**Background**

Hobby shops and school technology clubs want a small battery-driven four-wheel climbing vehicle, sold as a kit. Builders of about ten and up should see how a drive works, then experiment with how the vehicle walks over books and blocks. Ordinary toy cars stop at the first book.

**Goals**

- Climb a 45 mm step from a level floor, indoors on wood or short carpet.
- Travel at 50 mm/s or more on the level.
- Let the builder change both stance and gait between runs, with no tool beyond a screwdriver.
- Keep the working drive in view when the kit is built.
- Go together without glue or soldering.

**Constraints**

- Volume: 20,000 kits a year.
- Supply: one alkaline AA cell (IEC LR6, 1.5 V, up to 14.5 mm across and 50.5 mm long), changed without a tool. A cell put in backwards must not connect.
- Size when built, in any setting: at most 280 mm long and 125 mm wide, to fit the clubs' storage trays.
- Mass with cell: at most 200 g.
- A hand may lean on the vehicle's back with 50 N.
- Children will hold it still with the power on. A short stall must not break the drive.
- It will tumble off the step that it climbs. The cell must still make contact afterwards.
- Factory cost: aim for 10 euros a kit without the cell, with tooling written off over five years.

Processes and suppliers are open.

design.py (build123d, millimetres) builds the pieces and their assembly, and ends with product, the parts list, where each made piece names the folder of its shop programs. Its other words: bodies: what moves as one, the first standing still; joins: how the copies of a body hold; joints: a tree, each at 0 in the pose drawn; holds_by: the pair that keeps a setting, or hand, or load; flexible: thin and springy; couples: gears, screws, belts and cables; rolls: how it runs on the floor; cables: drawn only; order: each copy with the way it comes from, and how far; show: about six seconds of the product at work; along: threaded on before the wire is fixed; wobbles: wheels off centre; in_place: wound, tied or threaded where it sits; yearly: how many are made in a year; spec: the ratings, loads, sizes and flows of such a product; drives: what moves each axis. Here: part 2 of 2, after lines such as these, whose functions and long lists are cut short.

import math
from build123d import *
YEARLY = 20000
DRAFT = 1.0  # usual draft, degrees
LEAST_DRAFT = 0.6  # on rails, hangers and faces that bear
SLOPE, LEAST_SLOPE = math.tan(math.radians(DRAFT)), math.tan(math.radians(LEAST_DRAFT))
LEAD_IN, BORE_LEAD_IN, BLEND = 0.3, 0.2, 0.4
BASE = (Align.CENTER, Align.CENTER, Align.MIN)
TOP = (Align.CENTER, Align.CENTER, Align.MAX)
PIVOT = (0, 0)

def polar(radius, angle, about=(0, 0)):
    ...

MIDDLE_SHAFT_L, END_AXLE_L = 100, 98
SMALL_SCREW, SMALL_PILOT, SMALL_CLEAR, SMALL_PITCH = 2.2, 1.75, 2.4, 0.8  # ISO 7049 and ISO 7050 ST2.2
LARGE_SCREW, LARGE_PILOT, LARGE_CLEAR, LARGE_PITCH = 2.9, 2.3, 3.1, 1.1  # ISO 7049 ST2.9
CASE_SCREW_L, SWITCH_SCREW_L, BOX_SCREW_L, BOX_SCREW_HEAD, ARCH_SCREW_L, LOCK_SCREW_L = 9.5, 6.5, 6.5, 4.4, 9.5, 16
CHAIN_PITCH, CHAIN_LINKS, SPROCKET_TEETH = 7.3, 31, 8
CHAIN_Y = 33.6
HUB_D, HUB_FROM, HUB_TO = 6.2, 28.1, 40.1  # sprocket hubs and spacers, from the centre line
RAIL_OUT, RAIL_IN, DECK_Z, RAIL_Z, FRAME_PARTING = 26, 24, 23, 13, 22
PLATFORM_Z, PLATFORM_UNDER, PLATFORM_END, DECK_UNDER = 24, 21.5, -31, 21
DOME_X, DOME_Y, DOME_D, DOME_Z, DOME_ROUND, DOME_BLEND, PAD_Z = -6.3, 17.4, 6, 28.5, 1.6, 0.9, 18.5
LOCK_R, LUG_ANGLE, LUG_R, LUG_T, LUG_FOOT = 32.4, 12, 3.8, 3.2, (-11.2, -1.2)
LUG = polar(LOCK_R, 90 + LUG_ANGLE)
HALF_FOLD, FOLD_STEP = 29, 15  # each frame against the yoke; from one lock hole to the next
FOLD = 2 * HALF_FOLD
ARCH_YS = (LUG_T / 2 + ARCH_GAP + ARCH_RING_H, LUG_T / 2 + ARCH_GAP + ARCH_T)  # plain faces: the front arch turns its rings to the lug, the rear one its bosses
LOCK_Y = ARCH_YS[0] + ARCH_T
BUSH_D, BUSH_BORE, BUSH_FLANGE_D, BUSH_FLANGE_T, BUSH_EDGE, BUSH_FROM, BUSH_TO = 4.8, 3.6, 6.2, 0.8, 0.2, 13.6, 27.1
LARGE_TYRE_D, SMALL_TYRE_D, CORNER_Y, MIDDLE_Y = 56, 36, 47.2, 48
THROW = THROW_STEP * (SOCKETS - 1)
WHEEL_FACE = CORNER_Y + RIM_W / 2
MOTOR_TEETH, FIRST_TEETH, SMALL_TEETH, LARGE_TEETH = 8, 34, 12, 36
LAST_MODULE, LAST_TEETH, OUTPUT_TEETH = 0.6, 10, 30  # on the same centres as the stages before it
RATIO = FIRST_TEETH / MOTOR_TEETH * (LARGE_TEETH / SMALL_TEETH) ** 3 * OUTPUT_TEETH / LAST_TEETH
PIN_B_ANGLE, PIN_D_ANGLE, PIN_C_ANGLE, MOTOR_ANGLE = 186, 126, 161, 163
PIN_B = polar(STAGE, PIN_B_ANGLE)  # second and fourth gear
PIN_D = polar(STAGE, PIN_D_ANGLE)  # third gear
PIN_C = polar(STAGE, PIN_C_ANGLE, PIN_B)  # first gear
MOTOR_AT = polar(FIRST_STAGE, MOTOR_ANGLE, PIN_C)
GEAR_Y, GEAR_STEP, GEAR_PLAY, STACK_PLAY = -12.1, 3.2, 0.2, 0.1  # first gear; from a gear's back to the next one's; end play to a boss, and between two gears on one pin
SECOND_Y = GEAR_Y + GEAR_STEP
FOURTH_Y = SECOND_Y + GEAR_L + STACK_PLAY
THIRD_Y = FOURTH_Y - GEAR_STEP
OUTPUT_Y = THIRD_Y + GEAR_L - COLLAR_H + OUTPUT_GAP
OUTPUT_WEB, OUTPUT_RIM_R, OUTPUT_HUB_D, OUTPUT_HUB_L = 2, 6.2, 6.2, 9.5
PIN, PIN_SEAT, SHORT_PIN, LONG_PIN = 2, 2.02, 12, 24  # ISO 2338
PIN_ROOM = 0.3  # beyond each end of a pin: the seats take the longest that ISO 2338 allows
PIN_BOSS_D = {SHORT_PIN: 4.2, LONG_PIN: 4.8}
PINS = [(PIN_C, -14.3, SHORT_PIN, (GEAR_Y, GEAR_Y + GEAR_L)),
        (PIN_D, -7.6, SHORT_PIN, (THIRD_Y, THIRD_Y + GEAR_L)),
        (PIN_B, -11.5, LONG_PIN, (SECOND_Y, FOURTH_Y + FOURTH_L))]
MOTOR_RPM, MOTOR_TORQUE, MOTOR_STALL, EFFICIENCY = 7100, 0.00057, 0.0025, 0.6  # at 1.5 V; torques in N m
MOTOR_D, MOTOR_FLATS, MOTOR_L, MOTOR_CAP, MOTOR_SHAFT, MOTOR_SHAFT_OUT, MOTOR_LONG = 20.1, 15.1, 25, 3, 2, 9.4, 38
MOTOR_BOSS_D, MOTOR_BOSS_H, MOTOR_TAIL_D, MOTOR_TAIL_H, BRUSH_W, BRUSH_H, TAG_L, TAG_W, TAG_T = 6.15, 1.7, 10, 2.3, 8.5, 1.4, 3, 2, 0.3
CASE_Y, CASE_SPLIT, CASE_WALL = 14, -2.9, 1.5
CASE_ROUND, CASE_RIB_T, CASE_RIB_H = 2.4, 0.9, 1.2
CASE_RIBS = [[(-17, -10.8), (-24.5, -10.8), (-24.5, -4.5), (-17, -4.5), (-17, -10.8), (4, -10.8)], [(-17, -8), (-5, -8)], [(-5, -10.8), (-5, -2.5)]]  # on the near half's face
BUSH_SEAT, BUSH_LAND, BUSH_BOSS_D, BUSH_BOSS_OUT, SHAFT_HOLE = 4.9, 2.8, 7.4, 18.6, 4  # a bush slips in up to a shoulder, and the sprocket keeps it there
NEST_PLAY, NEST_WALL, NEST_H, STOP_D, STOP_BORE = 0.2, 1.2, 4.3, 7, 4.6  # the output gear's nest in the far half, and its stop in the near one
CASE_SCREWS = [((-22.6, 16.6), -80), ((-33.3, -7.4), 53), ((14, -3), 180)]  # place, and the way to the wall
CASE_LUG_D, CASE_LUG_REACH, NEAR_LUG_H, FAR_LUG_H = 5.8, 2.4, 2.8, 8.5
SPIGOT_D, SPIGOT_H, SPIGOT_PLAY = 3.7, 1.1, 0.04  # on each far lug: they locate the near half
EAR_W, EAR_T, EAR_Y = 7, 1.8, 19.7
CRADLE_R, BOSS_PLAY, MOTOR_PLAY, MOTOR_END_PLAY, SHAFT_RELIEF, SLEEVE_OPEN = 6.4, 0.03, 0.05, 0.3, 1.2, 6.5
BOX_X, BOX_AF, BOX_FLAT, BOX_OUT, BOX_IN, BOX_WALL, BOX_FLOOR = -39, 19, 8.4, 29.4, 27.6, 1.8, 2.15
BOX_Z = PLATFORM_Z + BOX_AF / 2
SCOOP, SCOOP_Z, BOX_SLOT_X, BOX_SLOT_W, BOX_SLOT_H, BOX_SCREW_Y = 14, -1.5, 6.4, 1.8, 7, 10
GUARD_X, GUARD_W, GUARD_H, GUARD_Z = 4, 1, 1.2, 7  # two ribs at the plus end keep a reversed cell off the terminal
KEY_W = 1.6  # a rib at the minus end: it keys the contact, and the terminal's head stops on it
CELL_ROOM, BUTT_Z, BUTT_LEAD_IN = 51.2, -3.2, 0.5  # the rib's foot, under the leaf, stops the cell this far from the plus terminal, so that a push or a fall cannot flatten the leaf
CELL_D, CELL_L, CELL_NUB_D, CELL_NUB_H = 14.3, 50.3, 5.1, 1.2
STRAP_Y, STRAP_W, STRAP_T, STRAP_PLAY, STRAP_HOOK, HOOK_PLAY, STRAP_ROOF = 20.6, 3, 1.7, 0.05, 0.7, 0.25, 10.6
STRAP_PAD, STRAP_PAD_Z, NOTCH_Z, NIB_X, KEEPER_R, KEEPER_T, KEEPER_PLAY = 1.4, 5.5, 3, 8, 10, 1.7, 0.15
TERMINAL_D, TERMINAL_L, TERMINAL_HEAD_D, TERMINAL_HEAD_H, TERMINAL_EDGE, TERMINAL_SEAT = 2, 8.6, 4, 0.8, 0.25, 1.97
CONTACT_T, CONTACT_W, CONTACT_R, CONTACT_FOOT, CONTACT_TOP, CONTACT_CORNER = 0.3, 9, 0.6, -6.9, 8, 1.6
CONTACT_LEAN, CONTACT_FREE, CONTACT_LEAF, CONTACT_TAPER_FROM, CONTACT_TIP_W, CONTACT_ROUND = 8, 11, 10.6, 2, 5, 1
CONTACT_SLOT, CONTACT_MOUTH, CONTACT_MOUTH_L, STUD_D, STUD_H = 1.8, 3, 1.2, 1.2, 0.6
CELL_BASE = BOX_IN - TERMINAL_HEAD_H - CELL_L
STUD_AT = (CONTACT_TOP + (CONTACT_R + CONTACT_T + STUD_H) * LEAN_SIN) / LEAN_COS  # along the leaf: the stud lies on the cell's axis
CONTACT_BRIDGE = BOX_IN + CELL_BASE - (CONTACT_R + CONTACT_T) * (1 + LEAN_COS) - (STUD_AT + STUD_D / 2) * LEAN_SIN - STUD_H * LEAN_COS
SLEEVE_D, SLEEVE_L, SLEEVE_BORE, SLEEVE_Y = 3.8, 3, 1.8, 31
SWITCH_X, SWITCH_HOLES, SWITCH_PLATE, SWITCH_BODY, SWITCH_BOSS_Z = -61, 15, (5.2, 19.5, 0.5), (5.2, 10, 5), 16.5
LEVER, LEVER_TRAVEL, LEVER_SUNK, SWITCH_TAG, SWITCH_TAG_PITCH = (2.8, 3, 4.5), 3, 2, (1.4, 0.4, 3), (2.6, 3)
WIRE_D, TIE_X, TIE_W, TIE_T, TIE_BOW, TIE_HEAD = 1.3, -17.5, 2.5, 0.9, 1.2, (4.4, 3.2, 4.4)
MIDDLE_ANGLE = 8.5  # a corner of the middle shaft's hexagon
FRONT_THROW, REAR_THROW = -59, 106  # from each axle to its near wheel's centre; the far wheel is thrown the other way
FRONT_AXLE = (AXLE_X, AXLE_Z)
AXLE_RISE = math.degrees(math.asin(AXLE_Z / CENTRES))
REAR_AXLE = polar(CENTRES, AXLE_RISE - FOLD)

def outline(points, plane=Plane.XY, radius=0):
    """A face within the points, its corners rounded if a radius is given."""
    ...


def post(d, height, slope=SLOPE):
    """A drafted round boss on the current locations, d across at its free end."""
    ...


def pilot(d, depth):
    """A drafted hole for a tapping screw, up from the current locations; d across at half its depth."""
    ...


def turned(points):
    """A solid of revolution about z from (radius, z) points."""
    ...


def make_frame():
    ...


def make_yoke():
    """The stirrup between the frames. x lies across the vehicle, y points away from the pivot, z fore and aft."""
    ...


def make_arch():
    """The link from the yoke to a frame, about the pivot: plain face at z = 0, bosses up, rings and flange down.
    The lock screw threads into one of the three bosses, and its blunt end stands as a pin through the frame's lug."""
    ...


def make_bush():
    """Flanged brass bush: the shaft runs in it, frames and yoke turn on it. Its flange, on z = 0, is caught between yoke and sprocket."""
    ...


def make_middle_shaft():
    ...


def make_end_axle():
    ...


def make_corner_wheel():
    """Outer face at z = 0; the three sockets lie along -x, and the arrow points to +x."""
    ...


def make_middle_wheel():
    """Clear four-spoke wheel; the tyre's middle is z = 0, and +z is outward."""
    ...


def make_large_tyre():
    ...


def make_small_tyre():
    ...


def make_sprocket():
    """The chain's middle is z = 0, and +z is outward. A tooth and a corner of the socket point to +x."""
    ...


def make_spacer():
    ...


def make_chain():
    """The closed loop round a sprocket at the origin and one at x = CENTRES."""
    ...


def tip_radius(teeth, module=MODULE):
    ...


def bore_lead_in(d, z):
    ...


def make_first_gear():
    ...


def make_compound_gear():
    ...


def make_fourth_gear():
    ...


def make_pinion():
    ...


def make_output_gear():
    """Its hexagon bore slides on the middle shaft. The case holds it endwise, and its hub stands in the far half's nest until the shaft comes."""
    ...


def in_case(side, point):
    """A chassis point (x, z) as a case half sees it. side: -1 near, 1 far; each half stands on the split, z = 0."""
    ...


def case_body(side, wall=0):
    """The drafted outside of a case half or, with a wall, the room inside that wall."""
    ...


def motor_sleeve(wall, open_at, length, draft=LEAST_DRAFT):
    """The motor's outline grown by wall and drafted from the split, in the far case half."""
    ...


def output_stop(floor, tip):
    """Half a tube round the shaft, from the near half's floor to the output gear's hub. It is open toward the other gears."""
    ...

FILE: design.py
def bush_seat():
    """The core of a bush's seat, from its shoulder at z = 0 outward."""
    deep = BUSH_BOSS_OUT - BUSH_FROM
    return turned([(0, 0), (BUSH_SEAT / 2, 0), (BUSH_SEAT / 2, BUSH_LAND), (BUSH_SEAT / 2 + LEAST_SLOPE * (deep - BUSH_LAND), deep), (0, deep)])


def case_half(side):
    depth = CASE_Y - side * CASE_SPLIT
    height = lambda y: side * (y - CASE_SPLIT)
    downward = lambda at, z: Plane((*in_case(side, at), z), z_dir=(0, 0, -1))
    floor = depth - CASE_WALL / 2
    with BuildPart() as ear:
        reach, top = EAR_Y - CASE_Y + CASE_WALL / 2, -side * PAD_Z
        with BuildSketch(Plane.XY.offset(floor)):
            with Locations((DOME_X, top + side * (EAR_T / 2 - 0.03))):
                Rectangle(EAR_W, EAR_T)
        extrude(amount=reach, taper=LEAST_DRAFT)
        with Locations(Plane((DOME_X, top, depth + DOME_Y - CASE_Y), z_dir=(0, 1, 0))):
            Cylinder(SMALL_CLEAR / 2, 4 * EAR_T, mode=Mode.SUBTRACT)
    with BuildPart() as half:
        add([case_body(side), ear.part])
        for at, way in CASE_SCREWS:
            with BuildSketch():
                SlotCenterPoint(in_case(side, polar(CASE_LUG_REACH / 2, way, at)), in_case(side, at), CASE_LUG_D)
            extrude(amount=FAR_LUG_H if side > 0 else NEAR_LUG_H, taper=DRAFT)
        room = case_body(side, CASE_WALL)
        add(room.solid().fillet(BLEND, room.edges().group_by(Axis.Z)[-1]), mode=Mode.SUBTRACT)
        if side > 0:
            # a sleeve for the motor, open where its terminals stand
            add(motor_sleeve(CASE_WALL, SLEEVE_OPEN, MOTOR_L + CASE_WALL))
            add(motor_sleeve(CASE_WALL + 0.05, SLEEVE_OPEN + 0.05, floor, -LEAST_DRAFT) & case_body(side, CASE_WALL / 2))
            # a nest for the output gear's hub
            nest, mouth = OUTPUT_HUB_D / 2 + NEST_PLAY, depth - CASE_WALL - NEST_H
            with Locations(downward(PIVOT, floor)):
                post(2 * (nest + NEST_WALL), floor - mouth)
            with Locations((0, 0, mouth)):
                Cone(nest + LEAST_SLOPE * NEST_H, nest, NEST_H, align=BASE, mode=Mode.SUBTRACT)
            bore_lead_in(2 * nest, mouth)
        else:
            # a cradle for the motor's boss, open toward the first gear, and a blister over the shaft's end
            with BuildPart():
                with Locations(downward(MOTOR_AT, floor)):
                    post(2 * CRADLE_R, floor)
                with Locations(downward(PIN_C, depth)):
                    Cone(tip_radius(FIRST_TEETH) + 0.5, tip_radius(FIRST_TEETH) + 0.7, depth, align=BASE, mode=Mode.SUBTRACT)
                add(case_body(side, CASE_WALL / 2), mode=Mode.INTERSECT)
            bore, deep = MOTOR_BOSS_D / 2 + BOSS_PLAY, depth - CASE_WALL + SHAFT_RELIEF
            with Locations((*in_case(side, MOTOR_AT), floor)):
                post(MOTOR_BOSS_D + 2 * CASE_WALL, deep + CASE_WALL - floor)
            with Locations(in_case(side, MOTOR_AT)):
                Cone(bore, bore - LEAST_SLOPE * deep, deep, align=BASE, mode=Mode.SUBTRACT)
            add(output_stop(floor, height(OUTPUT_Y - GEAR_PLAY)))
            with BuildSketch(Plane.XY.offset(floor)):
                for a, b in (pair for rib in CASE_RIBS for pair in zip(rib, rib[1:])):
                    with Locations(((a[0] + b[0]) / 2, (a[1] + b[1]) / 2)):
                        Rectangle(abs(b[0] - a[0]) + CASE_RIB_T, abs(b[1] - a[1]) + CASE_RIB_T)
            extrude(amount=depth + CASE_RIB_H - floor)
        # bosses for the gear pins and the bush
        for at, start, length, gears in PINS:
            face = height(gears[side > 0]) + GEAR_PLAY
            seat = height(start + length * (side > 0)) + PIN_ROOM
            with Locations(downward(at, floor)):
                post(PIN_BOSS_D[length], floor - face, LEAST_SLOPE)
            with Locations(in_case(side, at)):
                if seat > depth - 1:
                    with Locations((0, 0, floor)):
                        post(PIN_BOSS_D[length], seat + 1 - floor)
                elif seat < depth - 3:  # cored from outside
                    with Locations((0, 0, seat + 1.2)):
                        Cone(PIN / 2, PIN / 2 + SLOPE * (depth - seat), depth - seat, align=BASE, mode=Mode.SUBTRACT)
                with Locations((0, 0, face)):
                    Cylinder(PIN_SEAT / 2, seat - face, align=BASE, mode=Mode.SUBTRACT)
                bore_lead_in(PIN_SEAT, face)
        with Locations((0, 0, floor)):
            post(BUSH_BOSS_D, height(side * BUSH_BOSS_OUT) - floor)
        with Locations((0, 0, height(side * BUSH_FROM))):
            add(bush_seat(), mode=Mode.SUBTRACT)
            Cylinder(SHAFT_HOLE / 2, CASE_WALL, align=TOP, mode=Mode.SUBTRACT)
        with Locations(downward(PIVOT, height(side * BUSH_BOSS_OUT))):
            bore_lead_in(BUSH_SEAT, 0)
        # spigots and screw holes
        with Locations(*[in_case(side, at) for at, way in CASE_SCREWS]):
            if side > 0:
                with Locations((0, 0, -SPIGOT_H)):
                    Cylinder(SPIGOT_D / 2, SPIGOT_H, align=BASE)
                    pilot(SMALL_PILOT, SPIGOT_H + FAR_LUG_H - 1.2)
            else:
                Cylinder(SMALL_CLEAR / 2, NEAR_LUG_H, align=BASE, mode=Mode.SUBTRACT)
                Cylinder((SPIGOT_D + SPIGOT_PLAY) / 2, SPIGOT_H + 0.1, align=BASE, mode=Mode.SUBTRACT)
                bore_lead_in(SPIGOT_D + SPIGOT_PLAY, 0)
        if side > 0:
            add(motor_sleeve(0, MOTOR_FLATS, MOTOR_L + MOTOR_END_PLAY), mode=Mode.SUBTRACT)
            with Locations((*in_case(side, MOTOR_AT), MOTOR_L)):
                Cylinder(MOTOR_TAIL_D / 2 + 0.1, CASE_WALL, align=BASE, mode=Mode.SUBTRACT)
    return half.part


def make_near_case():
    return case_half(-1)


def make_far_case():
    return case_half(1)


# ---------------------------------------------------------------- cell box

def box_section(wall=0.0):
    """Half of the octagon at +x, from the floor up; its sides lean in above the parting, the bay's lean out."""
    side, flat = BOX_AF / 2, BOX_FLAT / 2
    if not wall:
        return [(flat, -side), (side, -flat), (side - SLOPE * BOX_FLAT, flat), (flat, side)]
    floor, corner = BOX_FLOOR - side, wall * math.tan(math.radians(22.5))
    return [(flat - corner, floor), (side - wall - 0.1, corner - flat), (side - wall - 0.1 + SLOPE * BOX_AF, side + 1)]


def mirrored(half):
    """A closed outline from its half at +x."""
    return half + [(-x, y) for x, y in reversed(half)]


def box_bay():
    """The open bay for the cell, with the room above the side walls."""
    flat, lean = BOX_FLAT / 2, LEAST_SLOPE * BOX_AF
    with BuildPart() as bay:
        extrude(outline(mirrored(box_section(BOX_WALL)), Plane.XZ), BOX_OUT, both=True)
        with Locations((0, 0, flat)):
            Box(2 * BOX_AF, 2 * BOX_OUT, BOX_AF, align=BASE)
        extrude(outline(mirrored([(BOX_IN - lean / 2, -BOX_AF / 2), (BOX_IN + lean, BOX_AF)]), Plane.YZ), BOX_AF, both=True, mode=Mode.INTERSECT)
    return bay.part


def make_cell_box():
    """The cell's axis is the y axis."""
    with BuildPart() as box:
        extrude(outline(mirrored(box_section()), Plane.XZ), BOX_OUT, both=True)
        add(box_bay(), mode=Mode.SUBTRACT)
        with BuildSketch(Plane.YZ):  # finger scoops
            with BuildLine():
                scoop = ThreePointArc((-SCOOP, BOX_FLAT / 2 + 0.1), (0, SCOOP_Z), (SCOOP, BOX_FLAT / 2 + 0.1))
                Line(scoop @ 1, scoop @ 0)
            make_face()
        extrude(amount=BOX_AF, both=True, mode=Mode.SUBTRACT)
        floor, wall = BOX_FLOOR - BOX_AF / 2 - 0.5, BOX_IN + 0.5
        for x in (GUARD_X, -GUARD_X):
            rib = [(x + side * wide, z) for side in (1, -1) for wide, z in [(GUARD_W / 2 + LEAST_SLOPE * (GUARD_Z - floor), floor), (GUARD_W / 2, GUARD_Z)][::side]]
            with BuildPart():
                extrude(outline(rib, Plane.XZ), BOX_OUT, both=True)
                extrude(outline([(wall, floor), (wall, GUARD_Z), (BOX_IN, GUARD_Z), (BOX_IN - GUARD_H, GUARD_Z - 2 * GUARD_H), (BOX_IN - GUARD_H - 0.15, floor)], Plane.YZ), BOX_AF, both=True, mode=Mode.INTERSECT)
        key, butt, edge = CONTACT_T - BOX_IN, BOX_IN - TERMINAL_HEAD_H - CELL_ROOM, BUTT_Z - BUTT_LEAD_IN
        with BuildPart():  # the contact's key, and its foot that stops the cell
            extrude(outline(mirrored([(KEY_W / 2, floor), (KEY_W / 2 + LEAST_SLOPE * floor, 0)]), Plane.XZ), BOX_OUT, both=True)
            extrude(outline([(-wall, floor), (-wall, 0), (key, 0), (key - LEAST_SLOPE * BUTT_Z, BUTT_Z), (butt - BUTT_LEAD_IN, BUTT_Z), (butt, edge),
                             (butt + LEAST_SLOPE * (edge - floor), floor)], Plane.YZ), KEY_W, both=True, mode=Mode.INTERSECT)
        with Locations((0, STRAP_Y, NOTCH_Z), (0, -STRAP_Y, NOTCH_Z)):
            Box(2 * BOX_AF, STRAP_W + 0.3, BOX_FLAT, align=BASE, mode=Mode.SUBTRACT)  # notches for the straps
        with Locations(*[(x * BOX_AF / 2, y * STRAP_Y, -BOX_FLAT / 2) for x in (1, -1) for y in (1, -1)]):
            Box(2 * STRAP_HOOK + 0.2, STRAP_W + 0.3, 2 * STRAP_HOOK, align=TOP, mode=Mode.SUBTRACT)  # ledges for their hooks
        with Locations(*[(x * BOX_SLOT_X, y * BOX_OUT, 0) for x in (1, -1) for y in (1, -1)]):
            Box(BOX_SLOT_W, 2 * (BOX_OUT - BOX_IN + 0.2), BOX_SLOT_H, mode=Mode.SUBTRACT)
        with Locations(Plane.XZ):
            Cylinder(TERMINAL_SEAT / 2, 2 * BOX_OUT, mode=Mode.SUBTRACT)
        with Locations(*[(0, side * BOX_SCREW_Y, BOX_FLOOR - BOX_AF / 2) for side in (1, -1)]):
            Cylinder(SMALL_CLEAR / 2, BOX_FLOOR, align=TOP, mode=Mode.SUBTRACT)
            Cone(SMALL_CLEAR / 2, BOX_SCREW_HEAD / 2, (BOX_SCREW_HEAD - SMALL_CLEAR) / 2, align=TOP, mode=Mode.SUBTRACT)
    return box.part


def make_strap():
    """A clip over the cell, about the cell's axis: its nibs rest in the box's notches, its hooks snap under the box's ledges.
    A web under its roof and shoulders keeps the cell down and stiffens it: a leg lets go at about 4 N."""
    side, flat = BOX_AF / 2 + STRAP_PLAY, BOX_FLAT / 2
    out, roof, hook = side + STRAP_T, STRAP_ROOF + STRAP_T, -flat - HOOK_PLAY - 0.6
    inside = [(flat + 1, STRAP_ROOF), (side - 0.3, flat + 2.4), (side - 0.3, flat + 0.6), (NIB_X, flat), (NIB_X, NOTCH_Z), (side, NOTCH_Z), (side, -flat - HOOK_PLAY),
              (side - STRAP_HOOK, -flat - HOOK_PLAY), (side - STRAP_HOOK, hook)]
    outside = [(side + 0.3, hook - 2.2), (out - 0.4, hook - 2.2), (out, hook), (out + STRAP_PAD, hook + 0.6), (out + STRAP_PAD, STRAP_PAD_Z), (out, STRAP_PAD_Z + 0.4), (out - 0.2, flat + 3.1), (flat + 1.6, roof)]
    half = inside + outside
    with BuildPart() as strap:
        extrude(outline(mirrored(half), Plane.XY.offset(-STRAP_W / 2), 0.2), STRAP_W)
        with BuildSketch():
            add(outline(mirrored([(side + 0.5, NOTCH_Z), (side + 0.5, flat + 2.4), (flat + 1.2, STRAP_ROOF + 0.5)])))
            with Locations((0, CELL_D / 2 + KEEPER_PLAY - KEEPER_R)):
                Circle(KEEPER_R, mode=Mode.SUBTRACT)
        extrude(amount=KEEPER_T / 2, both=True)
    return strap.part


def make_terminal():
    """Headed brass pin; the underside of its head is z = 0."""
    r, head = TERMINAL_D / 2, TERMINAL_HEAD_D / 2
    with BuildPart() as pin:
        revolve(outline([(0, -TERMINAL_L), (r - LEAD_IN, -TERMINAL_L), (r, 2 * LEAD_IN - TERMINAL_L), (r, 0), (head, 0), (head, TERMINAL_HEAD_H - TERMINAL_EDGE), (head - TERMINAL_EDGE, TERMINAL_HEAD_H), (0, TERMINAL_HEAD_H)], Plane.XZ), Axis.Z)
    return pin.part


def make_contact():
    """Leaf spring at the minus pole: its back lies on z = 0 about the terminal, y is up, the leaf stands toward +z, and an embossed stud on it meets the middle of the cell.
    It is pressed in by 1.6 mm, so that it still bears on the shortest cell. The slotted back slides down behind the terminal's head, and its jaws bite the knurl."""
    r, turn = CONTACT_R + CONTACT_T / 2, 180 - CONTACT_LEAN
    first, second = (CONTACT_TOP, CONTACT_T / 2 + r), (CONTACT_TOP, CONTACT_T / 2 + r + CONTACT_BRIDGE)
    root = polar(r, turn - 90, second)

    def edge(grow):
        leaf = polar(r + grow, turn - 90, second)
        Line((CONTACT_FOOT, CONTACT_T / 2 - grow), polar(r + grow, -90, first))
        ThreePointArc(*[polar(r + grow, a, first) for a in (-90, -45, 0)])
        Line(polar(r + grow, 0, first), polar(r + grow, 0, second))
        ThreePointArc(*[polar(r + grow, a, second) for a in (0, 30, turn - 90)])
        Line(leaf, polar(CONTACT_LEAF, turn, leaf))
        return (CONTACT_FOOT, CONTACT_T / 2 - grow), polar(CONTACT_LEAF, turn, leaf)

    with BuildPart() as contact:
        with BuildSketch(Plane.YZ):
            with BuildLine():
                for a, b in zip(edge(CONTACT_T / 2), edge(-CONTACT_T / 2)):
                    Line(a, b)
            make_face()
        extrude(amount=CONTACT_W / 2, both=True)
        chamfer(contact.edges().filter_by(Axis.Z).group_by(Axis.Y)[0], CONTACT_CORNER)
        with BuildSketch():
            Circle(CONTACT_SLOT / 2)
            add(outline(mirrored([(CONTACT_SLOT / 2, 0), (CONTACT_SLOT / 2, CONTACT_FOOT + CONTACT_MOUTH_L), (CONTACT_MOUTH / 2, CONTACT_FOOT)])))
        extrude(amount=CONTACT_T, mode=Mode.SUBTRACT)
        # the leaf, seen from the cell: y runs from its tip to its root
        leaf = Plane((0, *root), (1, 0, 0), (0, *polar(1, turn - 90)))
        with BuildSketch(leaf) as waste:
            with Locations((0, -CONTACT_TAPER_FROM)):
                Rectangle(2 * CONTACT_W, CONTACT_LEAF, align=(Align.CENTER, Align.MAX))
            add(outline(mirrored([(CONTACT_W / 2, -CONTACT_TAPER_FROM), (CONTACT_TIP_W / 2, -CONTACT_LEAF)])), mode=Mode.SUBTRACT)
            fillet(waste.vertices().filter_by(lambda v: abs(v.Y + CONTACT_LEAF) < 1e-4), CONTACT_ROUND)
        extrude(amount=CONTACT_T, both=True, mode=Mode.SUBTRACT)
        for z, mode in ((CONTACT_T / 2, Mode.ADD), (-CONTACT_T / 2, Mode.SUBTRACT)):
            with Locations(leaf * Pos(0, -STUD_AT, z)):
                Cone(STUD_D / 2 + STUD_H, STUD_D / 2, STUD_H, align=BASE, mode=mode)
    return contact.part


# ---------------------------------------------------------------- bought parts

def make_motor():
    """Front face at z = 0, shaft toward +z, terminals on the flat at +y."""
    with BuildPart() as motor:
        with BuildSketch():
            Circle(MOTOR_D / 2)
            Rectangle(MOTOR_D + 1, MOTOR_FLATS, mode=Mode.INTERSECT)
        extrude(amount=-MOTOR_L)
        fillet(motor.edges().group_by(Axis.Z)[-1], 0.8)
        Cylinder(MOTOR_BOSS_D / 2, MOTOR_BOSS_H, align=BASE)
        with Locations((0, 0, -MOTOR_L)):
            Cylinder(MOTOR_TAIL_D / 2, MOTOR_TAIL_H, align=TOP)
            with Locations((0, MOTOR_FLATS / 2)):
                Box(BRUSH_W, 2 * BRUSH_H, MOTOR_CAP, align=BASE)
        with Locations((0, MOTOR_FLATS / 2 + BRUSH_H - TAG_T, MOTOR_CAP / 2 - MOTOR_L)):
            Box(BRUSH_W + 2 * TAG_L, TAG_T, TAG_W)
        Cylinder(MOTOR_SHAFT / 2 + 0.02, 2 * MOTOR_LONG, mode=Mode.SUBTRACT)
    return motor.part


def make_motor_shaft():
    with BuildPart() as shaft:
        with Locations((0, 0, MOTOR_SHAFT_OUT)):
            Cylinder(MOTOR_SHAFT / 2, MOTOR_LONG, align=TOP)
        chamfer(shaft.edges().filter_by(GeomType.CIRCLE), 0.2)
    return shaft.part


def make_cell():
    with BuildPart() as cell:
        Cylinder(CELL_D / 2, CELL_L - CELL_NUB_H, align=BASE)
        chamfer(cell.edges().filter_by(GeomType.CIRCLE), 0.4)
        Cylinder(CELL_NUB_D / 2, CELL_L, align=BASE)
    return cell.part


def make_switch():
    """The plate's underside is z = 0; the lever slides along y."""
    with BuildPart() as switch:
        with BuildSketch():
            RectangleRounded(*SWITCH_PLATE[:2], 1)
            with Locations((0, SWITCH_HOLES / 2), (0, -SWITCH_HOLES / 2)):
                Circle(SMALL_CLEAR / 2, mode=Mode.SUBTRACT)
        extrude(amount=SWITCH_PLATE[2])
        Box(*SWITCH_BODY, align=TOP)
        with Locations((0, 0, -LEVER_SUNK)):
            Box(LEVER[0] + 0.1, LEVER[1] + LEVER_TRAVEL, LEVER[2], align=BASE, mode=Mode.SUBTRACT)
        with Locations((0, 0, -SWITCH_BODY[2])), GridLocations(*SWITCH_TAG_PITCH, 2, 3):
            Box(*SWITCH_TAG, align=TOP)
    return switch.part


def make_switch_lever():
    with BuildPart() as lever:
        with Locations((0, 0, -LEVER_SUNK + 0.05)):
            Box(LEVER[0], LEVER[1], LEVER[2] + LEVER_SUNK, align=BASE)
        chamfer(lever.edges().group_by(Axis.Z)[-1], 0.3)
    return lever.part


def shank(d, length, blunt):
    """A tapping screw's shank from z = 0 down: pointed (form C) or blunt (form F)."""
    return [(d / 2, (0.25 if blunt else 0.8) * d - length), ((0.36 if blunt else 0.1) * d, -length), (0, -length)]


def cross_recess(wide, top, deep):
    with BuildPart() as recess:
        for plane in (Plane.XZ, Plane.YZ):
            extrude(outline(mirrored([(0.14 * wide, top - deep), (wide / 2, top)]), plane), 0.1 * wide, both=True)
    return recess.part


def tapping_screw(d, length, blunt=False):
    """ISO 7049 pan head with a cross recess."""
    head, high = {SMALL_SCREW: (4.2, 1.8), LARGE_SCREW: (5.5, 2.4)}[d]
    with BuildPart() as screw:
        Cylinder(head / 2, high, align=BASE)
        fillet(screw.edges().group_by(Axis.Z)[-1], 0.55 * high)
        add(turned([(0, 0), (d / 2, 0), *shank(d, length, blunt)]))
        add(cross_recess(0.58 * head, high, 0.7 * high), mode=Mode.SUBTRACT)
    return screw.part


def make_case_screw():
    return tapping_screw(SMALL_SCREW, CASE_SCREW_L)


def make_switch_screw():
    return tapping_screw(SMALL_SCREW, SWITCH_SCREW_L)


def make_arch_screw():
    return tapping_screw(LARGE_SCREW, ARCH_SCREW_L)


def make_lock_screw():
    return tapping_screw(LARGE_SCREW, LOCK_SCREW_L, blunt=True)


def make_box_screw():
    """ISO 7050 countersunk head; its top is z = 0."""
    r, head = SMALL_SCREW / 2, BOX_SCREW_HEAD / 2
    with BuildPart() as screw:
        revolve(outline([(0, 0), (head - LEAD_IN, 0), (head - LEAD_IN, -LEAD_IN), (r, r - head), *shank(SMALL_SCREW, BOX_SCREW_L, blunt=True)], Plane.XZ), Axis.Z)
        add(cross_recess(SMALL_SCREW, 0, 1), mode=Mode.SUBTRACT)
    return screw.part


def dowel(length):
    with BuildPart() as pin:
        Cylinder(PIN / 2, length, align=BASE)
        chamfer(pin.edges().filter_by(GeomType.CIRCLE), 0.2)
    return pin.part


def make_short_pin():
    return dowel(SHORT_PIN)


def make_long_pin():
    return dowel(LONG_PIN)


def make_sleeve():
    with BuildPart() as sleeve:
        Cylinder(SLEEVE_D / 2, SLEEVE_L, align=BASE)
        fillet(sleeve.edges().filter_by(GeomType.CIRCLE), 0.5)
        Cylinder(SLEEVE_BORE / 2, SLEEVE_L, align=BASE, mode=Mode.SUBTRACT)
    return sleeve.part


def make_cable_tie():
    """Drawn closed round the near rail and the white lead; x lies across the vehicle, y is up."""
    mid, bulge = (RAIL_Z + DECK_Z) / 2, WIRE_D + 0.5
    with BuildSketch() as loop:
        with BuildLine():
            Polyline((-RAIL_OUT, RAIL_Z), (-RAIL_IN, RAIL_Z), (bulge - RAIL_IN, mid - 1), (bulge - RAIL_IN, mid + 1), (-RAIL_IN, DECK_Z), (-RAIL_OUT, DECK_Z))
            ThreePointArc((-RAIL_OUT, DECK_Z), (-RAIL_OUT - TIE_BOW, mid), (-RAIL_OUT, RAIL_Z))
        make_face()
    with BuildPart() as tie:
        with BuildSketch():
            add(loop.sketch)
            offset(amount=TIE_T)
            with Locations((-RAIL_IN, RAIL_Z - 0.1)):
                RectangleRounded(*TIE_HEAD[:2], 0.6, align=(Align.CENTER, Align.MAX))
            add(loop.sketch, mode=Mode.SUBTRACT)
        extrude(amount=TIE_W / 2, both=True)
    return tie.part


# ---------------------------------------------------------------- places

def on_shaft(at, y, angle=0.0, side=1):
    """A piece on a cross shaft: its z points to that side of the vehicle, its x stands at the angle."""
    along = polar(1, angle)
    return Location(Plane((at[0], y, at[1]), (along[0], 0, along[1]), (0, side, 0)))


def hexagon_turn(angle, tooth):
    """The turn of a sprocket on a hexagon at that angle which brings a tooth nearest to the wanted direction."""
    step = 360 / SPROCKET_TEETH
    return min((angle + 60 * k for k in range(6)), key=lambda a: abs((a - tooth + step / 2) % step - step / 2))


def meshed(at, teeth, other, other_teeth, other_angle):
    """The angle at which a gear meshes with another."""
    line = math.degrees(math.atan2(at[1] - other[1], at[0] - other[0]))
    return line + 180 - (180 - other_teeth * (line - other_angle)) / teeth


GEAR_4 = meshed(PIN_B, LAST_TEETH, PIVOT, OUTPUT_TEETH, MIDDLE_ANGLE)
GEAR_3 = meshed(PIN_D, SMALL_TEETH, PIN_B, LARGE_TEETH, GEAR_4)
GEAR_2 = meshed(PIN_B, SMALL_TEETH, PIN_D, LARGE_TEETH, GEAR_3)
GEAR_1 = meshed(PIN_C, SMALL_TEETH, PIN_B, LARGE_TEETH, GEAR_2)
ROTOR = meshed(MOTOR_AT, MOTOR_TEETH, PIN_C, FIRST_TEETH, GEAR_1)
NEAR_TOOTH, FAR_TOOTH, HALF_TOOTH = MIDDLE_ANGLE, 180 - FOLD - MIDDLE_ANGLE, 180 / SPROCKET_TEETH
CORNERS = [(axle, side, throw + 180 * (side > 0)) for axle, throw in ((FRONT_AXLE, FRONT_THROW), (REAR_AXLE, REAR_THROW)) for side in (-1, 1)]
WHEEL_CENTRES = [polar(THROW, throw, axle) for axle, side, throw in CORNERS]
LOCKS = [LUG, polar(LOCK_R, 90 - FOLD - LUG_ANGLE)]
EARS = [90 - HALF_FOLD + LUG_ANGLE, 90 - HALF_FOLD - LUG_ANGLE]

PITCH = math.degrees(math.atan2(WHEEL_CENTRES[3][1] - WHEEL_CENTRES[0][1], WHEEL_CENTRES[3][0] - WHEEL_CENTRES[0][0]))
TILT = Rot(0, PITCH, 0)
CHASSIS = Pos(0, 0, LARGE_TYRE_D / 2 - (TILT * Pos(WHEEL_CENTRES[0][0], 0, WHEEL_CENTRES[0][1])).position.Z) * TILT


def point(x, y, z):
    return [round(v, 4) for v in (CHASSIS * Pos(x, y, z)).position]


def way(x, y, z):
    return [round(v, 6) for v in (TILT * Pos(Vector(x, y, z).normalized())).position]


if __name__ == "__main__":
    frame, arch, bush, end_axle, sprocket, spacer, chain = make_frame(), make_arch(), make_bush(), make_end_axle(), make_sprocket(), make_spacer(), make_chain()
    corner_wheel, large_tyre, middle_wheel, small_tyre = make_corner_wheel(), make_large_tyre(), make_middle_wheel(), make_small_tyre()
    gear, short_pin, case_screw, arch_screw, lock_screw = make_compound_gear(), make_short_pin(), make_case_screw(), make_arch_screw(), make_lock_screw()
    strap, terminal, sleeve, box_screw, switch_screw = make_strap(), make_terminal(), make_sleeve(), make_box_screw(), make_switch_screw()
    cell_axis, yoke_way = (BOX_X, BOX_Z), polar(1, -HALF_FOLD)
    assembly = Compound(children=[
        CHASSIS * frame,  # Frame-1
        CHASSIS * Rot(0, FOLD, 0) * Rot(0, 0, 180) * frame,  # Frame-2
        CHASSIS * Location(Plane((0, 0, 0), (0, 1, 0), (yoke_way[0], 0, yoke_way[1]))) * make_yoke(),  # Yoke-1
        CHASSIS * on_shaft(PIVOT, ARCH_YS[0], EARS[0]) * arch,  # Arch-1
        CHASSIS * on_shaft(PIVOT, ARCH_YS[1], EARS[1], -1) * arch,  # Arch-2
        CHASSIS * on_shaft(polar(LOCK_R, EARS[0]), ARCH_YS[0], 0, -1) * arch_screw,  # Arch screw-1
        CHASSIS * on_shaft(polar(LOCK_R, EARS[1]), ARCH_YS[1]) * arch_screw,  # Arch screw-2
        *[CHASSIS * on_shaft(at, LOCK_Y) * lock_screw for at in LOCKS],  # Lock screw
        *[CHASSIS * on_shaft(PIVOT, side * BUSH_TO, 0, side) * bush for side in (-1, 1)],  # Bush
        CHASSIS * on_shaft(PIVOT, -MIDDLE_SHAFT_L / 2, MIDDLE_ANGLE) * make_middle_shaft(),  # Middle shaft-1
        CHASSIS * on_shaft(FRONT_AXLE, -END_AXLE_L / 2, FRONT_THROW) * end_axle,  # End axle-1
        CHASSIS * on_shaft(REAR_AXLE, -END_AXLE_L / 2, REAR_THROW) * end_axle,  # End axle-2
        CHASSIS * on_shaft(PIVOT, -CHAIN_Y, hexagon_turn(MIDDLE_ANGLE, NEAR_TOOTH), -1) * sprocket,  # Sprocket-1
        CHASSIS * on_shaft(PIVOT, CHAIN_Y, hexagon_turn(MIDDLE_ANGLE, FAR_TOOTH)) * sprocket,  # Sprocket-2
        CHASSIS * on_shaft(FRONT_AXLE, CHAIN_Y, hexagon_turn(FRONT_THROW, FAR_TOOTH + HALF_TOOTH)) * sprocket,  # Sprocket-3
        CHASSIS * on_shaft(REAR_AXLE, -CHAIN_Y, hexagon_turn(REAR_THROW, NEAR_TOOTH + HALF_TOOTH), -1) * sprocket,  # Sprocket-4
        CHASSIS * on_shaft(FRONT_AXLE, -HUB_FROM, FRONT_THROW, -1) * spacer,  # Spacer-1
        CHASSIS * on_shaft(REAR_AXLE, HUB_FROM, REAR_THROW) * spacer,  # Spacer-2
        CHASSIS * on_shaft(PIVOT, CHAIN_Y, 180 - AXLE_RISE) * chain,  # Chain-1
        CHASSIS * on_shaft(PIVOT, -CHAIN_Y, AXLE_RISE - FOLD, -1) * chain,  # Chain-2
        *[CHASSIS * on_shaft(at, side * WHEEL_FACE, throw, side) * corner_wheel for at, (axle, side, throw) in zip(WHEEL_CENTRES, CORNERS)],  # Corner wheel
        *[CHASSIS * on_shaft(at, side * CORNER_Y, throw, side) * large_tyre for at, (axle, side, throw) in zip(WHEEL_CENTRES, CORNERS)],  # Large tyre
        *[CHASSIS * on_shaft(PIVOT, side * MIDDLE_Y, MIDDLE_ANGLE, side) * middle_wheel for side in (-1, 1)],  # Middle wheel
        *[CHASSIS * on_shaft(PIVOT, side * MIDDLE_Y, 0, side) * small_tyre for side in (-1, 1)],  # Small tyre
        CHASSIS * on_shaft(PIVOT, CASE_SPLIT, 0, -1) * make_near_case(),  # Near case-1
        CHASSIS * on_shaft(PIVOT, CASE_SPLIT) * make_far_case(),  # Far case-1
        *[CHASSIS * on_shaft(at, CASE_SPLIT - NEAR_LUG_H, 0, -1) * case_screw for at, toward in CASE_SCREWS],  # Case screw
        *[CHASSIS * Pos(DOME_X, side * DOME_Y, PAD_Z - EAR_T + 0.08) * Rot(180, 0, 0) * case_screw for side in (-1, 1)],  # Case screw
        *[CHASSIS * Pos(SWITCH_X, side * SWITCH_HOLES / 2, PLATFORM_Z + SWITCH_PLATE[2]) * switch_screw for side in (-1, 1)],  # Switch screw
        *[CHASSIS * on_shaft(at, start) * short_pin for at, start, length, gears in PINS[:2]],  # Short pin
        CHASSIS * on_shaft(*PINS[2][:2]) * make_long_pin(),  # Long pin-1
        CHASSIS * on_shaft(MOTOR_AT, CASE_SPLIT, MOTOR_ANGLE - 90, -1) * make_motor(),  # Motor-1
        CHASSIS * on_shaft(MOTOR_AT, CASE_SPLIT, 0, -1) * make_motor_shaft(),  # Motor shaft-1
        CHASSIS * on_shaft(MOTOR_AT, CASE_SPLIT - MOTOR_SHAFT_OUT + 0.1, ROTOR) * make_pinion(),  # Pinion-1
        CHASSIS * on_shaft(PIN_C, GEAR_Y, GEAR_1) * make_first_gear(),  # First gear-1
        *[CHASSIS * on_shaft(at, y, turn) * gear for at, y, turn in ((PIN_B, SECOND_Y, GEAR_2), (PIN_D, THIRD_Y, GEAR_3))],  # Compound gear

        CHASSIS * on_shaft(PIN_B, FOURTH_Y, GEAR_4) * make_fourth_gear(),  # Fourth gear-1
        CHASSIS * on_shaft(PIVOT, OUTPUT_Y, MIDDLE_ANGLE) * make_output_gear(),  # Output gear-1
        CHASSIS * Pos(BOX_X, 0, BOX_Z) * make_cell_box(),  # Cell box-1
        *[CHASSIS * Pos(BOX_X, side * BOX_SCREW_Y, PLATFORM_Z + BOX_FLOOR) * box_screw for side in (-1, 1)],  # Box screw
        CHASSIS * on_shaft(cell_axis, -BOX_IN, 180) * make_contact(),  # Contact-1
        CHASSIS * on_shaft(cell_axis, CONTACT_T - BOX_IN) * terminal,  # Terminal-1
        CHASSIS * on_shaft(cell_axis, BOX_IN, 0, -1) * terminal,  # Terminal-2
        *[CHASSIS * on_shaft(cell_axis, side * SLEEVE_Y, 0, side) * sleeve for side in (-1, 1)],  # Sleeve
        CHASSIS * on_shaft(cell_axis, CELL_BASE) * make_cell(),  # Cell-1
        *[CHASSIS * on_shaft(cell_axis, side * STRAP_Y, 0, -1) * strap for side in (-1, 1)],  # Strap
        CHASSIS * Pos(SWITCH_X, 0, PLATFORM_Z) * make_switch(),  # Switch-1
        CHASSIS * Pos(SWITCH_X, LEVER_TRAVEL / 2, PLATFORM_Z) * make_switch_lever(),  # Switch lever-1
        CHASSIS * Location(Plane.YZ.offset(TIE_X)) * make_cable_tie(),  # Cable tie-1
    ])

YELLOW, BLUE = "#f9a602 plastic", "#2b2f8f plastic"
MOTOR, SWITCH = "small brushed DC motor 130, 1.5 V, 9100 rpm", "slide switch DPDT, 19.5 x 5.2, 3 mm travel, 2 x 0.5 A at 50 V DC"
ACROSS, NEAR, UP, DOWN = way(0, 1, 0), way(0, -1, 0), way(0, 0, 1), way(0, 0, -1)
PEAK = round(MOTOR_STALL * RATIO * EFFICIENCY, 2)
LOCK_OUT = math.ceil(LOCK_SCREW_L / LARGE_PITCH) * 360  # the turn that takes a lock screw out


def moulded(folder, material, finish):
    return {"folder": folder, "material": material, "finish": finish}


def blunt_screw(name, d, pitch, start, length, grams):
    thread = {"male": True, "d": d, "pitch": -pitch, "from": [0, 0, -start], "to": [0, 0, -length]}
    return {"bought": f"tapping screw {name} ST{d} x {length} F", "material": "steel", "finish": "zinc steel", "grams": grams, "threads": [thread]}


def copies(name, *numbers):
    return [f"{name}-{k}" for k in numbers]


def hinge(name, on, at, y=0, **more):
    return {"name": name, "type": "hinge", "on": on, "moves": name, "at": point(at[0], y, at[1]), "axis": ACROSS, **more}


def put(names, direction=None, travel=30):
    return {"put": names if isinstance(names, list) else [names], **({"from": direction, "travel": travel} if direction else {})}


def lead(finish, *stations):
    return {"d": WIRE_D, "finish": finish, "through": [["front frame", point(*at), way(*heading)] for at, heading in stations]}


def motor_tag(hand):
    x, z = polar(hand * (BRUSH_W / 2 + TAG_L - 0.8), MOTOR_ANGLE - 90, polar(MOTOR_FLATS / 2 + BRUSH_H, MOTOR_ANGLE, MOTOR_AT))
    return x, CASE_SPLIT + MOTOR_L - MOTOR_CAP / 2, z


def switch_tag(k):
    return SWITCH_X + (SWITCH_TAG_PITCH[0] + SWITCH_TAG[0]) / 2, k * SWITCH_TAG_PITCH[1], PLATFORM_Z - SWITCH_BODY[2] - SWITCH_TAG[2] + 0.8


product = {
    "name": "Four-wheel climbing vehicle kit",
    "yearly": YEARLY,
    "pieces": {
        "Frame": moulded("frame", "ABS", YELLOW),
        "Yoke": moulded("yoke", "ABS", YELLOW),
        "Arch": moulded("arch", "ABS", YELLOW),
        "Corner wheel": moulded("corner_wheel", "ABS", YELLOW),
        "Middle wheel": moulded("middle_wheel", "ABS", "clear"),  # the clear pieces are of the transparent grade, MABS
        "Large tyre": moulded("large_tyre", "TPE", "black rubber"),
        "Small tyre": moulded("small_tyre", "TPE", "black rubber"),
        "Sprocket": moulded("sprocket", "ABS", YELLOW),
        "Spacer": moulded("spacer", "ABS", YELLOW),
        "Near case": moulded("near_case", "ABS", "clear"),
        "Far case": moulded("far_case", "ABS", "clear"),
        "Pinion": moulded("pinion", "acetal (POM)", "#7a3fa0 plastic"),
        "First gear": moulded("first_gear", "acetal (POM)", BLUE),
        "Compound gear": moulded("compound_gear", "acetal (POM)", BLUE),
        "Fourth gear": moulded("fourth_gear", "acetal (POM)", BLUE),
        "Output gear": moulded("output_gear", "acetal (POM)", BLUE),
        "Cell box": moulded("cell_box", "ABS", "#c9c8c4 plastic"),
        "Strap": moulded("strap", "ABS", YELLOW),
        "Middle shaft": {"folder": "middle_shaft", "material": "free-cutting steel 11SMnPb30", "finish": "nickel"},
        "End axle": {"folder": "end_axle", "material": "free-cutting steel 11SMnPb30", "finish": "nickel"},
        "Bush": {"folder": "bush", "material": "brass C260", "finish": "brass"},
        "Terminal": {"folder": "terminal", "material": "brass C260", "finish": "nickel"},
        "Contact": {"folder": "contact", "material": "phosphor bronze", "finish": "nickel", "flexible": True},
        "Chain": {"bought": "ladder chain, 7.3 mm pitch, 31 snap links", "material": "acetal (POM)", "finish": "black plastic", "grams": 3.5},
        "Motor": {"bought": MOTOR, "material": "steel", "finish": "zinc steel", "grams": 16.2},
        "Motor shaft": {"bought": MOTOR, "material": "steel", "finish": "steel", "grams": 0.9},
        "Switch": {"bought": SWITCH, "material": "steel", "finish": "blackened steel", "grams": 1.2},
        "Switch lever": {"bought": SWITCH, "material": "acetal (POM)", "finish": "black plastic", "grams": 0.1},
        "Cell": {"bought": "CELL AA", "finish": "#c9a227 paint", "grams": 23},
        "Sleeve": {"bought": "rubber sleeve 1.8 x 3.8 x 3", "material": "rubber", "finish": "black rubber", "grams": 0.03},
        "Cable tie": {"bought": "cable tie 2.5 x 100, nylon, 80 N", "material": "pa66", "finish": "natural white nylon", "grams": 0.2, "flexible": True},
        "Case screw": {"bought": "TAPPING 2.2x9.5"},
        "Switch screw": {"bought": "TAPPING 2.2x6.5"},
        "Arch screw": {"bought": "TAPPING 2.9x9.5"},
        "Lock screw": blunt_screw("ISO 7049", LARGE_SCREW, LARGE_PITCH, 0, LOCK_SCREW_L, 0.9),
        "Box screw": blunt_screw("ISO 7050", SMALL_SCREW, SMALL_PITCH, (BOX_SCREW_HEAD - SMALL_SCREW) / 2, BOX_SCREW_L, 0.15),
        "Short pin": {"bought": f"ISO2338 {PIN}x{SHORT_PIN}"},
        "Long pin": {"bought": f"ISO2338 {PIN}x{LONG_PIN}"},
    },
    "bodies": {
        "front frame": ["Frame-1"],
        "front fold": ["Yoke-1", *copies("Arch", 1, 2), *copies("Arch screw", 1, 2)],
        "rear fold": ["Frame-2", "Chain-2"],
        "front lock": ["Lock screw-1"],
        "rear lock": ["Lock screw-2"],
        "middle shaft": ["Middle shaft-1", "Output gear-1", *copies("Sprocket", 1, 2), *copies("Middle wheel", 1, 2), *copies("Small tyre", 1, 2)],
        "front axle": ["End axle-1", "Sprocket-3", "Spacer-1", *copies("Corner wheel", 1, 2), *copies("Large tyre", 1, 2)],
        "rear axle": ["End axle-2", "Sprocket-4", "Spacer-2", *copies("Corner wheel", 3, 4), *copies("Large tyre", 3, 4)],
        "fourth gear": ["Fourth gear-1"],
        "third gear": ["Compound gear-2"],
        "second gear": ["Compound gear-1"],
        "first gear": ["First gear-1"],
        "rotor": ["Motor shaft-1", "Pinion-1"],
        "switch": ["Switch lever-1"],
    },
    "joins": [
        ["Pinion-1", "Motor shaft-1", "press"],
        *[[name, "Middle shaft-1", "press"] for name in copies("Sprocket", 1, 2) + copies("Middle wheel", 1, 2)],
        *[[name, "End axle-1", "press"] for name in ["Sprocket-3", "Spacer-1", *copies("Corner wheel", 1, 2)]],
        *[[name, "End axle-2", "press"] for name in ["Sprocket-4", "Spacer-2", *copies("Corner wheel", 3, 4)]],
        *[[f"Large tyre-{k}", f"Corner wheel-{k}", "press"] for k in (1, 2, 3, 4)],
        *[join for k in (1, 2) for join in ([f"Small tyre-{k}", f"Middle wheel-{k}", "press"], [f"Terminal-{k}", "Cell box-1", "press"],
                                            [f"Sleeve-{k}", f"Terminal-{k}", "press"], [f"Strap-{k}", "Cell box-1", "snap"])],
        ["Contact-1", "Terminal-1", "clamp"], ["Cable tie-1", "Frame-1", "tie"],
    ],
    # The folds are set with the vehicle in the hand and the lock screws out. Each has three settings, not a free range:
    # its screw is moved to the arch's boss that then lines up with the lug, and nothing else stops the swing
    # Each corner wheel's throw, 0, 6 or 12, is set by pulling it off and pushing it on by another socket; it is drawn at 12
    "joints": [
        hinge("middle shaft", "front frame", PIVOT),
        hinge("front axle", "front frame", FRONT_AXLE),
        hinge("front fold", "front frame", PIVOT, range=[-FOLD_STEP, FOLD_STEP], after={"front lock": LOCK_OUT}, holds_by=["Lock screw-1", "Frame-1"], lifted=True),
        hinge("rear fold", "front fold", PIVOT, range=[-FOLD_STEP, FOLD_STEP], after={"rear lock": LOCK_OUT}, holds_by=["Lock screw-2", "Frame-2"], lifted=True),
        hinge("rear axle", "rear fold", REAR_AXLE),
        *[hinge(name, "front fold", at, type="screw", pitch=LARGE_PITCH, range=[0, LOCK_OUT], comes_out=True) for name, at in zip(("front lock", "rear lock"), LOCKS)],
        hinge("fourth gear", "front frame", PIN_B, OUTPUT_Y),
        hinge("third gear", "front frame", PIN_D, FOURTH_Y),
        hinge("second gear", "front frame", PIN_B, THIRD_Y),
        hinge("first gear", "front frame", PIN_C, SECOND_Y),
        hinge("rotor", "front frame", MOTOR_AT),
        {"name": "switch", "type": "slide", "on": "front frame", "moves": "switch", "at": point(SWITCH_X, 0, PLATFORM_Z), "axis": NEAR, "range": [0, LEVER_TRAVEL], "holds_by": ["Switch lever-1", "Switch-1"]},
    ],
    "couples": [
        {"follows": "front axle", "drive": "middle shaft", "between": ["Sprocket-3", "Sprocket-2"], "belt": "Chain-1"},
        {"follows": "rear axle", "drive": "middle shaft", "between": ["Sprocket-4", "Sprocket-1"], "belt": "Chain-2"},
        {"follows": "fourth gear", "drive": "middle shaft", "ratio": -OUTPUT_TEETH / LAST_TEETH, "between": ["Fourth gear-1", "Output gear-1"]},
        {"follows": "third gear", "drive": "fourth gear", "ratio": -LARGE_TEETH / SMALL_TEETH, "between": ["Compound gear-2", "Fourth gear-1"]},
        {"follows": "second gear", "drive": "third gear", "ratio": -LARGE_TEETH / SMALL_TEETH, "between": ["Compound gear-1", "Compound gear-2"]},
        {"follows": "first gear", "drive": "second gear", "ratio": -LARGE_TEETH / SMALL_TEETH, "between": ["First gear-1", "Compound gear-1"]},
        {"follows": "rotor", "drive": "first gear", "ratio": -FIRST_TEETH / MOTOR_TEETH, "between": ["Pinion-1", "First gear-1"]},
    ],
    "drives": [{"joint": "middle shaft", "by": ["Motor-1", "Motor shaft-1"], "rated": round(MOTOR_TORQUE * RATIO * EFFICIENCY, 3),
                "peak": PEAK, "speed": round(MOTOR_RPM * 6 / RATIO)}],
    "rolls": {"along": [1, 0, 0], "wheels": [["front axle", "Large tyre-1"], ["rear axle", "Large tyre-4"]], "driven_by": "rear axle", "wobbles": True},
    # One rail: an alkaline AA cell, 1.5 V, on 0.3 mm2 leads: 0.5 A climbing, 0.66 A at the rated torque and 2.1 A stalled at most. There is no driver; the switch cuts the motor.
    # Each lead is soldered across both of the switch's poles, which carry 1 A together; a start or a stall overloads them briefly, but 1.5 V draws no arc.
    # There is no fuse: the cell's and the winding's resistance limit the current, so rechargeable cells are not to be used.
    # Cell plus, far terminal, black lead, motor, red lead, switch, white lead, near terminal, spring contact, cell minus.
    # The motor is poled so that the vehicle runs toward -x: it climbs with the cell's end ahead.
    # Motor and switch come ready wired: the red lead has the slack to pass the switch up through its window.
    "cables": [
        lead("black plastic", ((BOX_X + TERMINAL_D / 2, 30.2, BOX_Z), (1, 0.2, 0.5)), ((-29, 31.5, 37), (1, 0, -0.2)), ((-23, 28, 30), (0, -0.7, -1)), ((-25, 22, 22), (-0.8, -0.3, -1)),
             ((-32, 20.6, 19.3), (-1, 0, 0)), (motor_tag(1), (-0.6, 0, -1))),
        lead("red plastic", (switch_tag(0), (1, 0, 0.6)), ((-52.5, 1, 20), (1, 0, 0)), ((-46.5, -2, 14.5), (0.1, -0.6, -1)), ((-49, -10, 6), (-0.8, -0.4, -0.7)), ((-57, -5, 2), (-0.2, 1, -0.1)),
             ((-54, 9, 3), (0.4, 1, 0.1)), (motor_tag(-1), (1, 0.4, -0.1))),
        lead("white plastic", ((BOX_X + TERMINAL_D / 2, -30.2, BOX_Z), (1, 0, -0.2)), ((-29.5, -30.2, 31.5), (1, 0.3, -0.4)), ((-25, -23.5, 25.5), (0.3, 0.5, -1)), ((TIE_X, -23.1, 18), (1, 0, -0.2)),
             ((-12, -20.5, 12), (0, 0.3, -1)), ((-18.5, -18.5, 6), (-1, 0.1, 0)), ((-36, -18.5, 13), (-1, 0, 0.2)), ((-51, -12, 15), (-0.6, 1, 0.1)), (switch_tag(-1), (-1, 0.5, 0.2))),
    ],
    "order": [
        put("Frame-1"),
        {"group": "cell box", "steps": [put("Cell box-1"), put("Terminal-1", ACROSS, 12), put("Terminal-2", NEAR, 12), put("Contact-1", UP, 20)]},
        put("@cell box", UP), put(copies("Box screw", 1, 2), UP),
        {"group": "motor", "steps": [put(["Motor-1", "Motor shaft-1"]), put("Pinion-1", NEAR)]},
        # The gearbox is built in its far half, open side up: the output gear drops into its nest, the other gears onto their pins.
        {"group": "gearbox", "steps": [
            put("Far case-1"), put([*copies("Short pin", 1, 2), "Long pin-1"], NEAR), put("@motor", NEAR, 40),
            *[put(name, NEAR) for name in ["Output gear-1", "Fourth gear-1", *copies("Compound gear", 2, 1), "First gear-1", "Near case-1"]], put(copies("Case screw", 1, 2, 3), NEAR)]},
        put("@gearbox", DOWN, 50), put(copies("Case screw", 4, 5), DOWN, 40),
        put(["Switch-1", "Switch lever-1"], UP), put(copies("Switch screw", 1, 2), UP),
        put("Frame-2", way(1, 0, -0.6), 50), put("Yoke-1", way(0.5, 0, 0.87), 50),
        put("Bush-1", NEAR), put("Bush-2", ACROSS), put("Middle shaft-1", ACROSS, 90),
        put("Arch-1", way(-0.3, 0, 1)), put("Arch screw-1", NEAR), put("Arch-2", way(1, 0, 0.3)), put("Arch screw-2", ACROSS), put(copies("Lock screw", 1, 2), ACROSS),
        put(copies("End axle", 1, 2), NEAR, 90),
        put([*copies("Sprocket", 1, 4), "Spacer-1"], NEAR), put([*copies("Sprocket", 2, 3), "Spacer-2"], ACROSS),
        {"put": copies("Chain", 1, 2), "in_place": "wound"},
        *[step for k in (1, 2) for step in ({"group": f"middle wheel {k}", "steps": [put(f"Middle wheel-{k}"), put(f"Small tyre-{k}", (ACROSS, NEAR)[k % 2], 10)]}, put(f"@middle wheel {k}", (ACROSS, NEAR)[k % 2]))],
        *[step for k in (1, 2, 3, 4) for step in ({"group": f"corner wheel {k}", "steps": [put(f"Corner wheel-{k}"), put(f"Large tyre-{k}", (ACROSS, NEAR)[k % 2], 10)]}, put(f"@corner wheel {k}", (ACROSS, NEAR)[k % 2]))],
        put("Sleeve-1", NEAR, 8), put("Sleeve-2", ACROSS, 8), {"put": ["Cable tie-1"], "in_place": "tied"},
        put("Cell-1", UP), put(copies("Strap", 1, 2), UP),
    ],
    "show": [
        {"move": {"switch": LEVER_TRAVEL}, "seconds": 0.3}, {"move": {"middle shaft": -360}, "seconds": 2.9, "steady": True}, {"move": {"switch": 0}, "seconds": 0.3},
        {"move": {"front lock": LOCK_OUT, "rear lock": LOCK_OUT}, "seconds": 0.6},
        {"move": {"front fold": -FOLD_STEP, "rear fold": -FOLD_STEP}, "seconds": 0.8}, {"move": {"front fold": 0, "rear fold": 0}, "seconds": 0.8},
        {"move": {"front lock": 0, "rear lock": 0}, "seconds": 0.6},
    ],
    "spec": {"grams": 175, "volts": 1.5, "loads": [{"joint": "middle shaft", "newton_metres": PEAK}, {"on": "Yoke-1", "newtons": 50, "way": [0, 0, -1]}]},
}
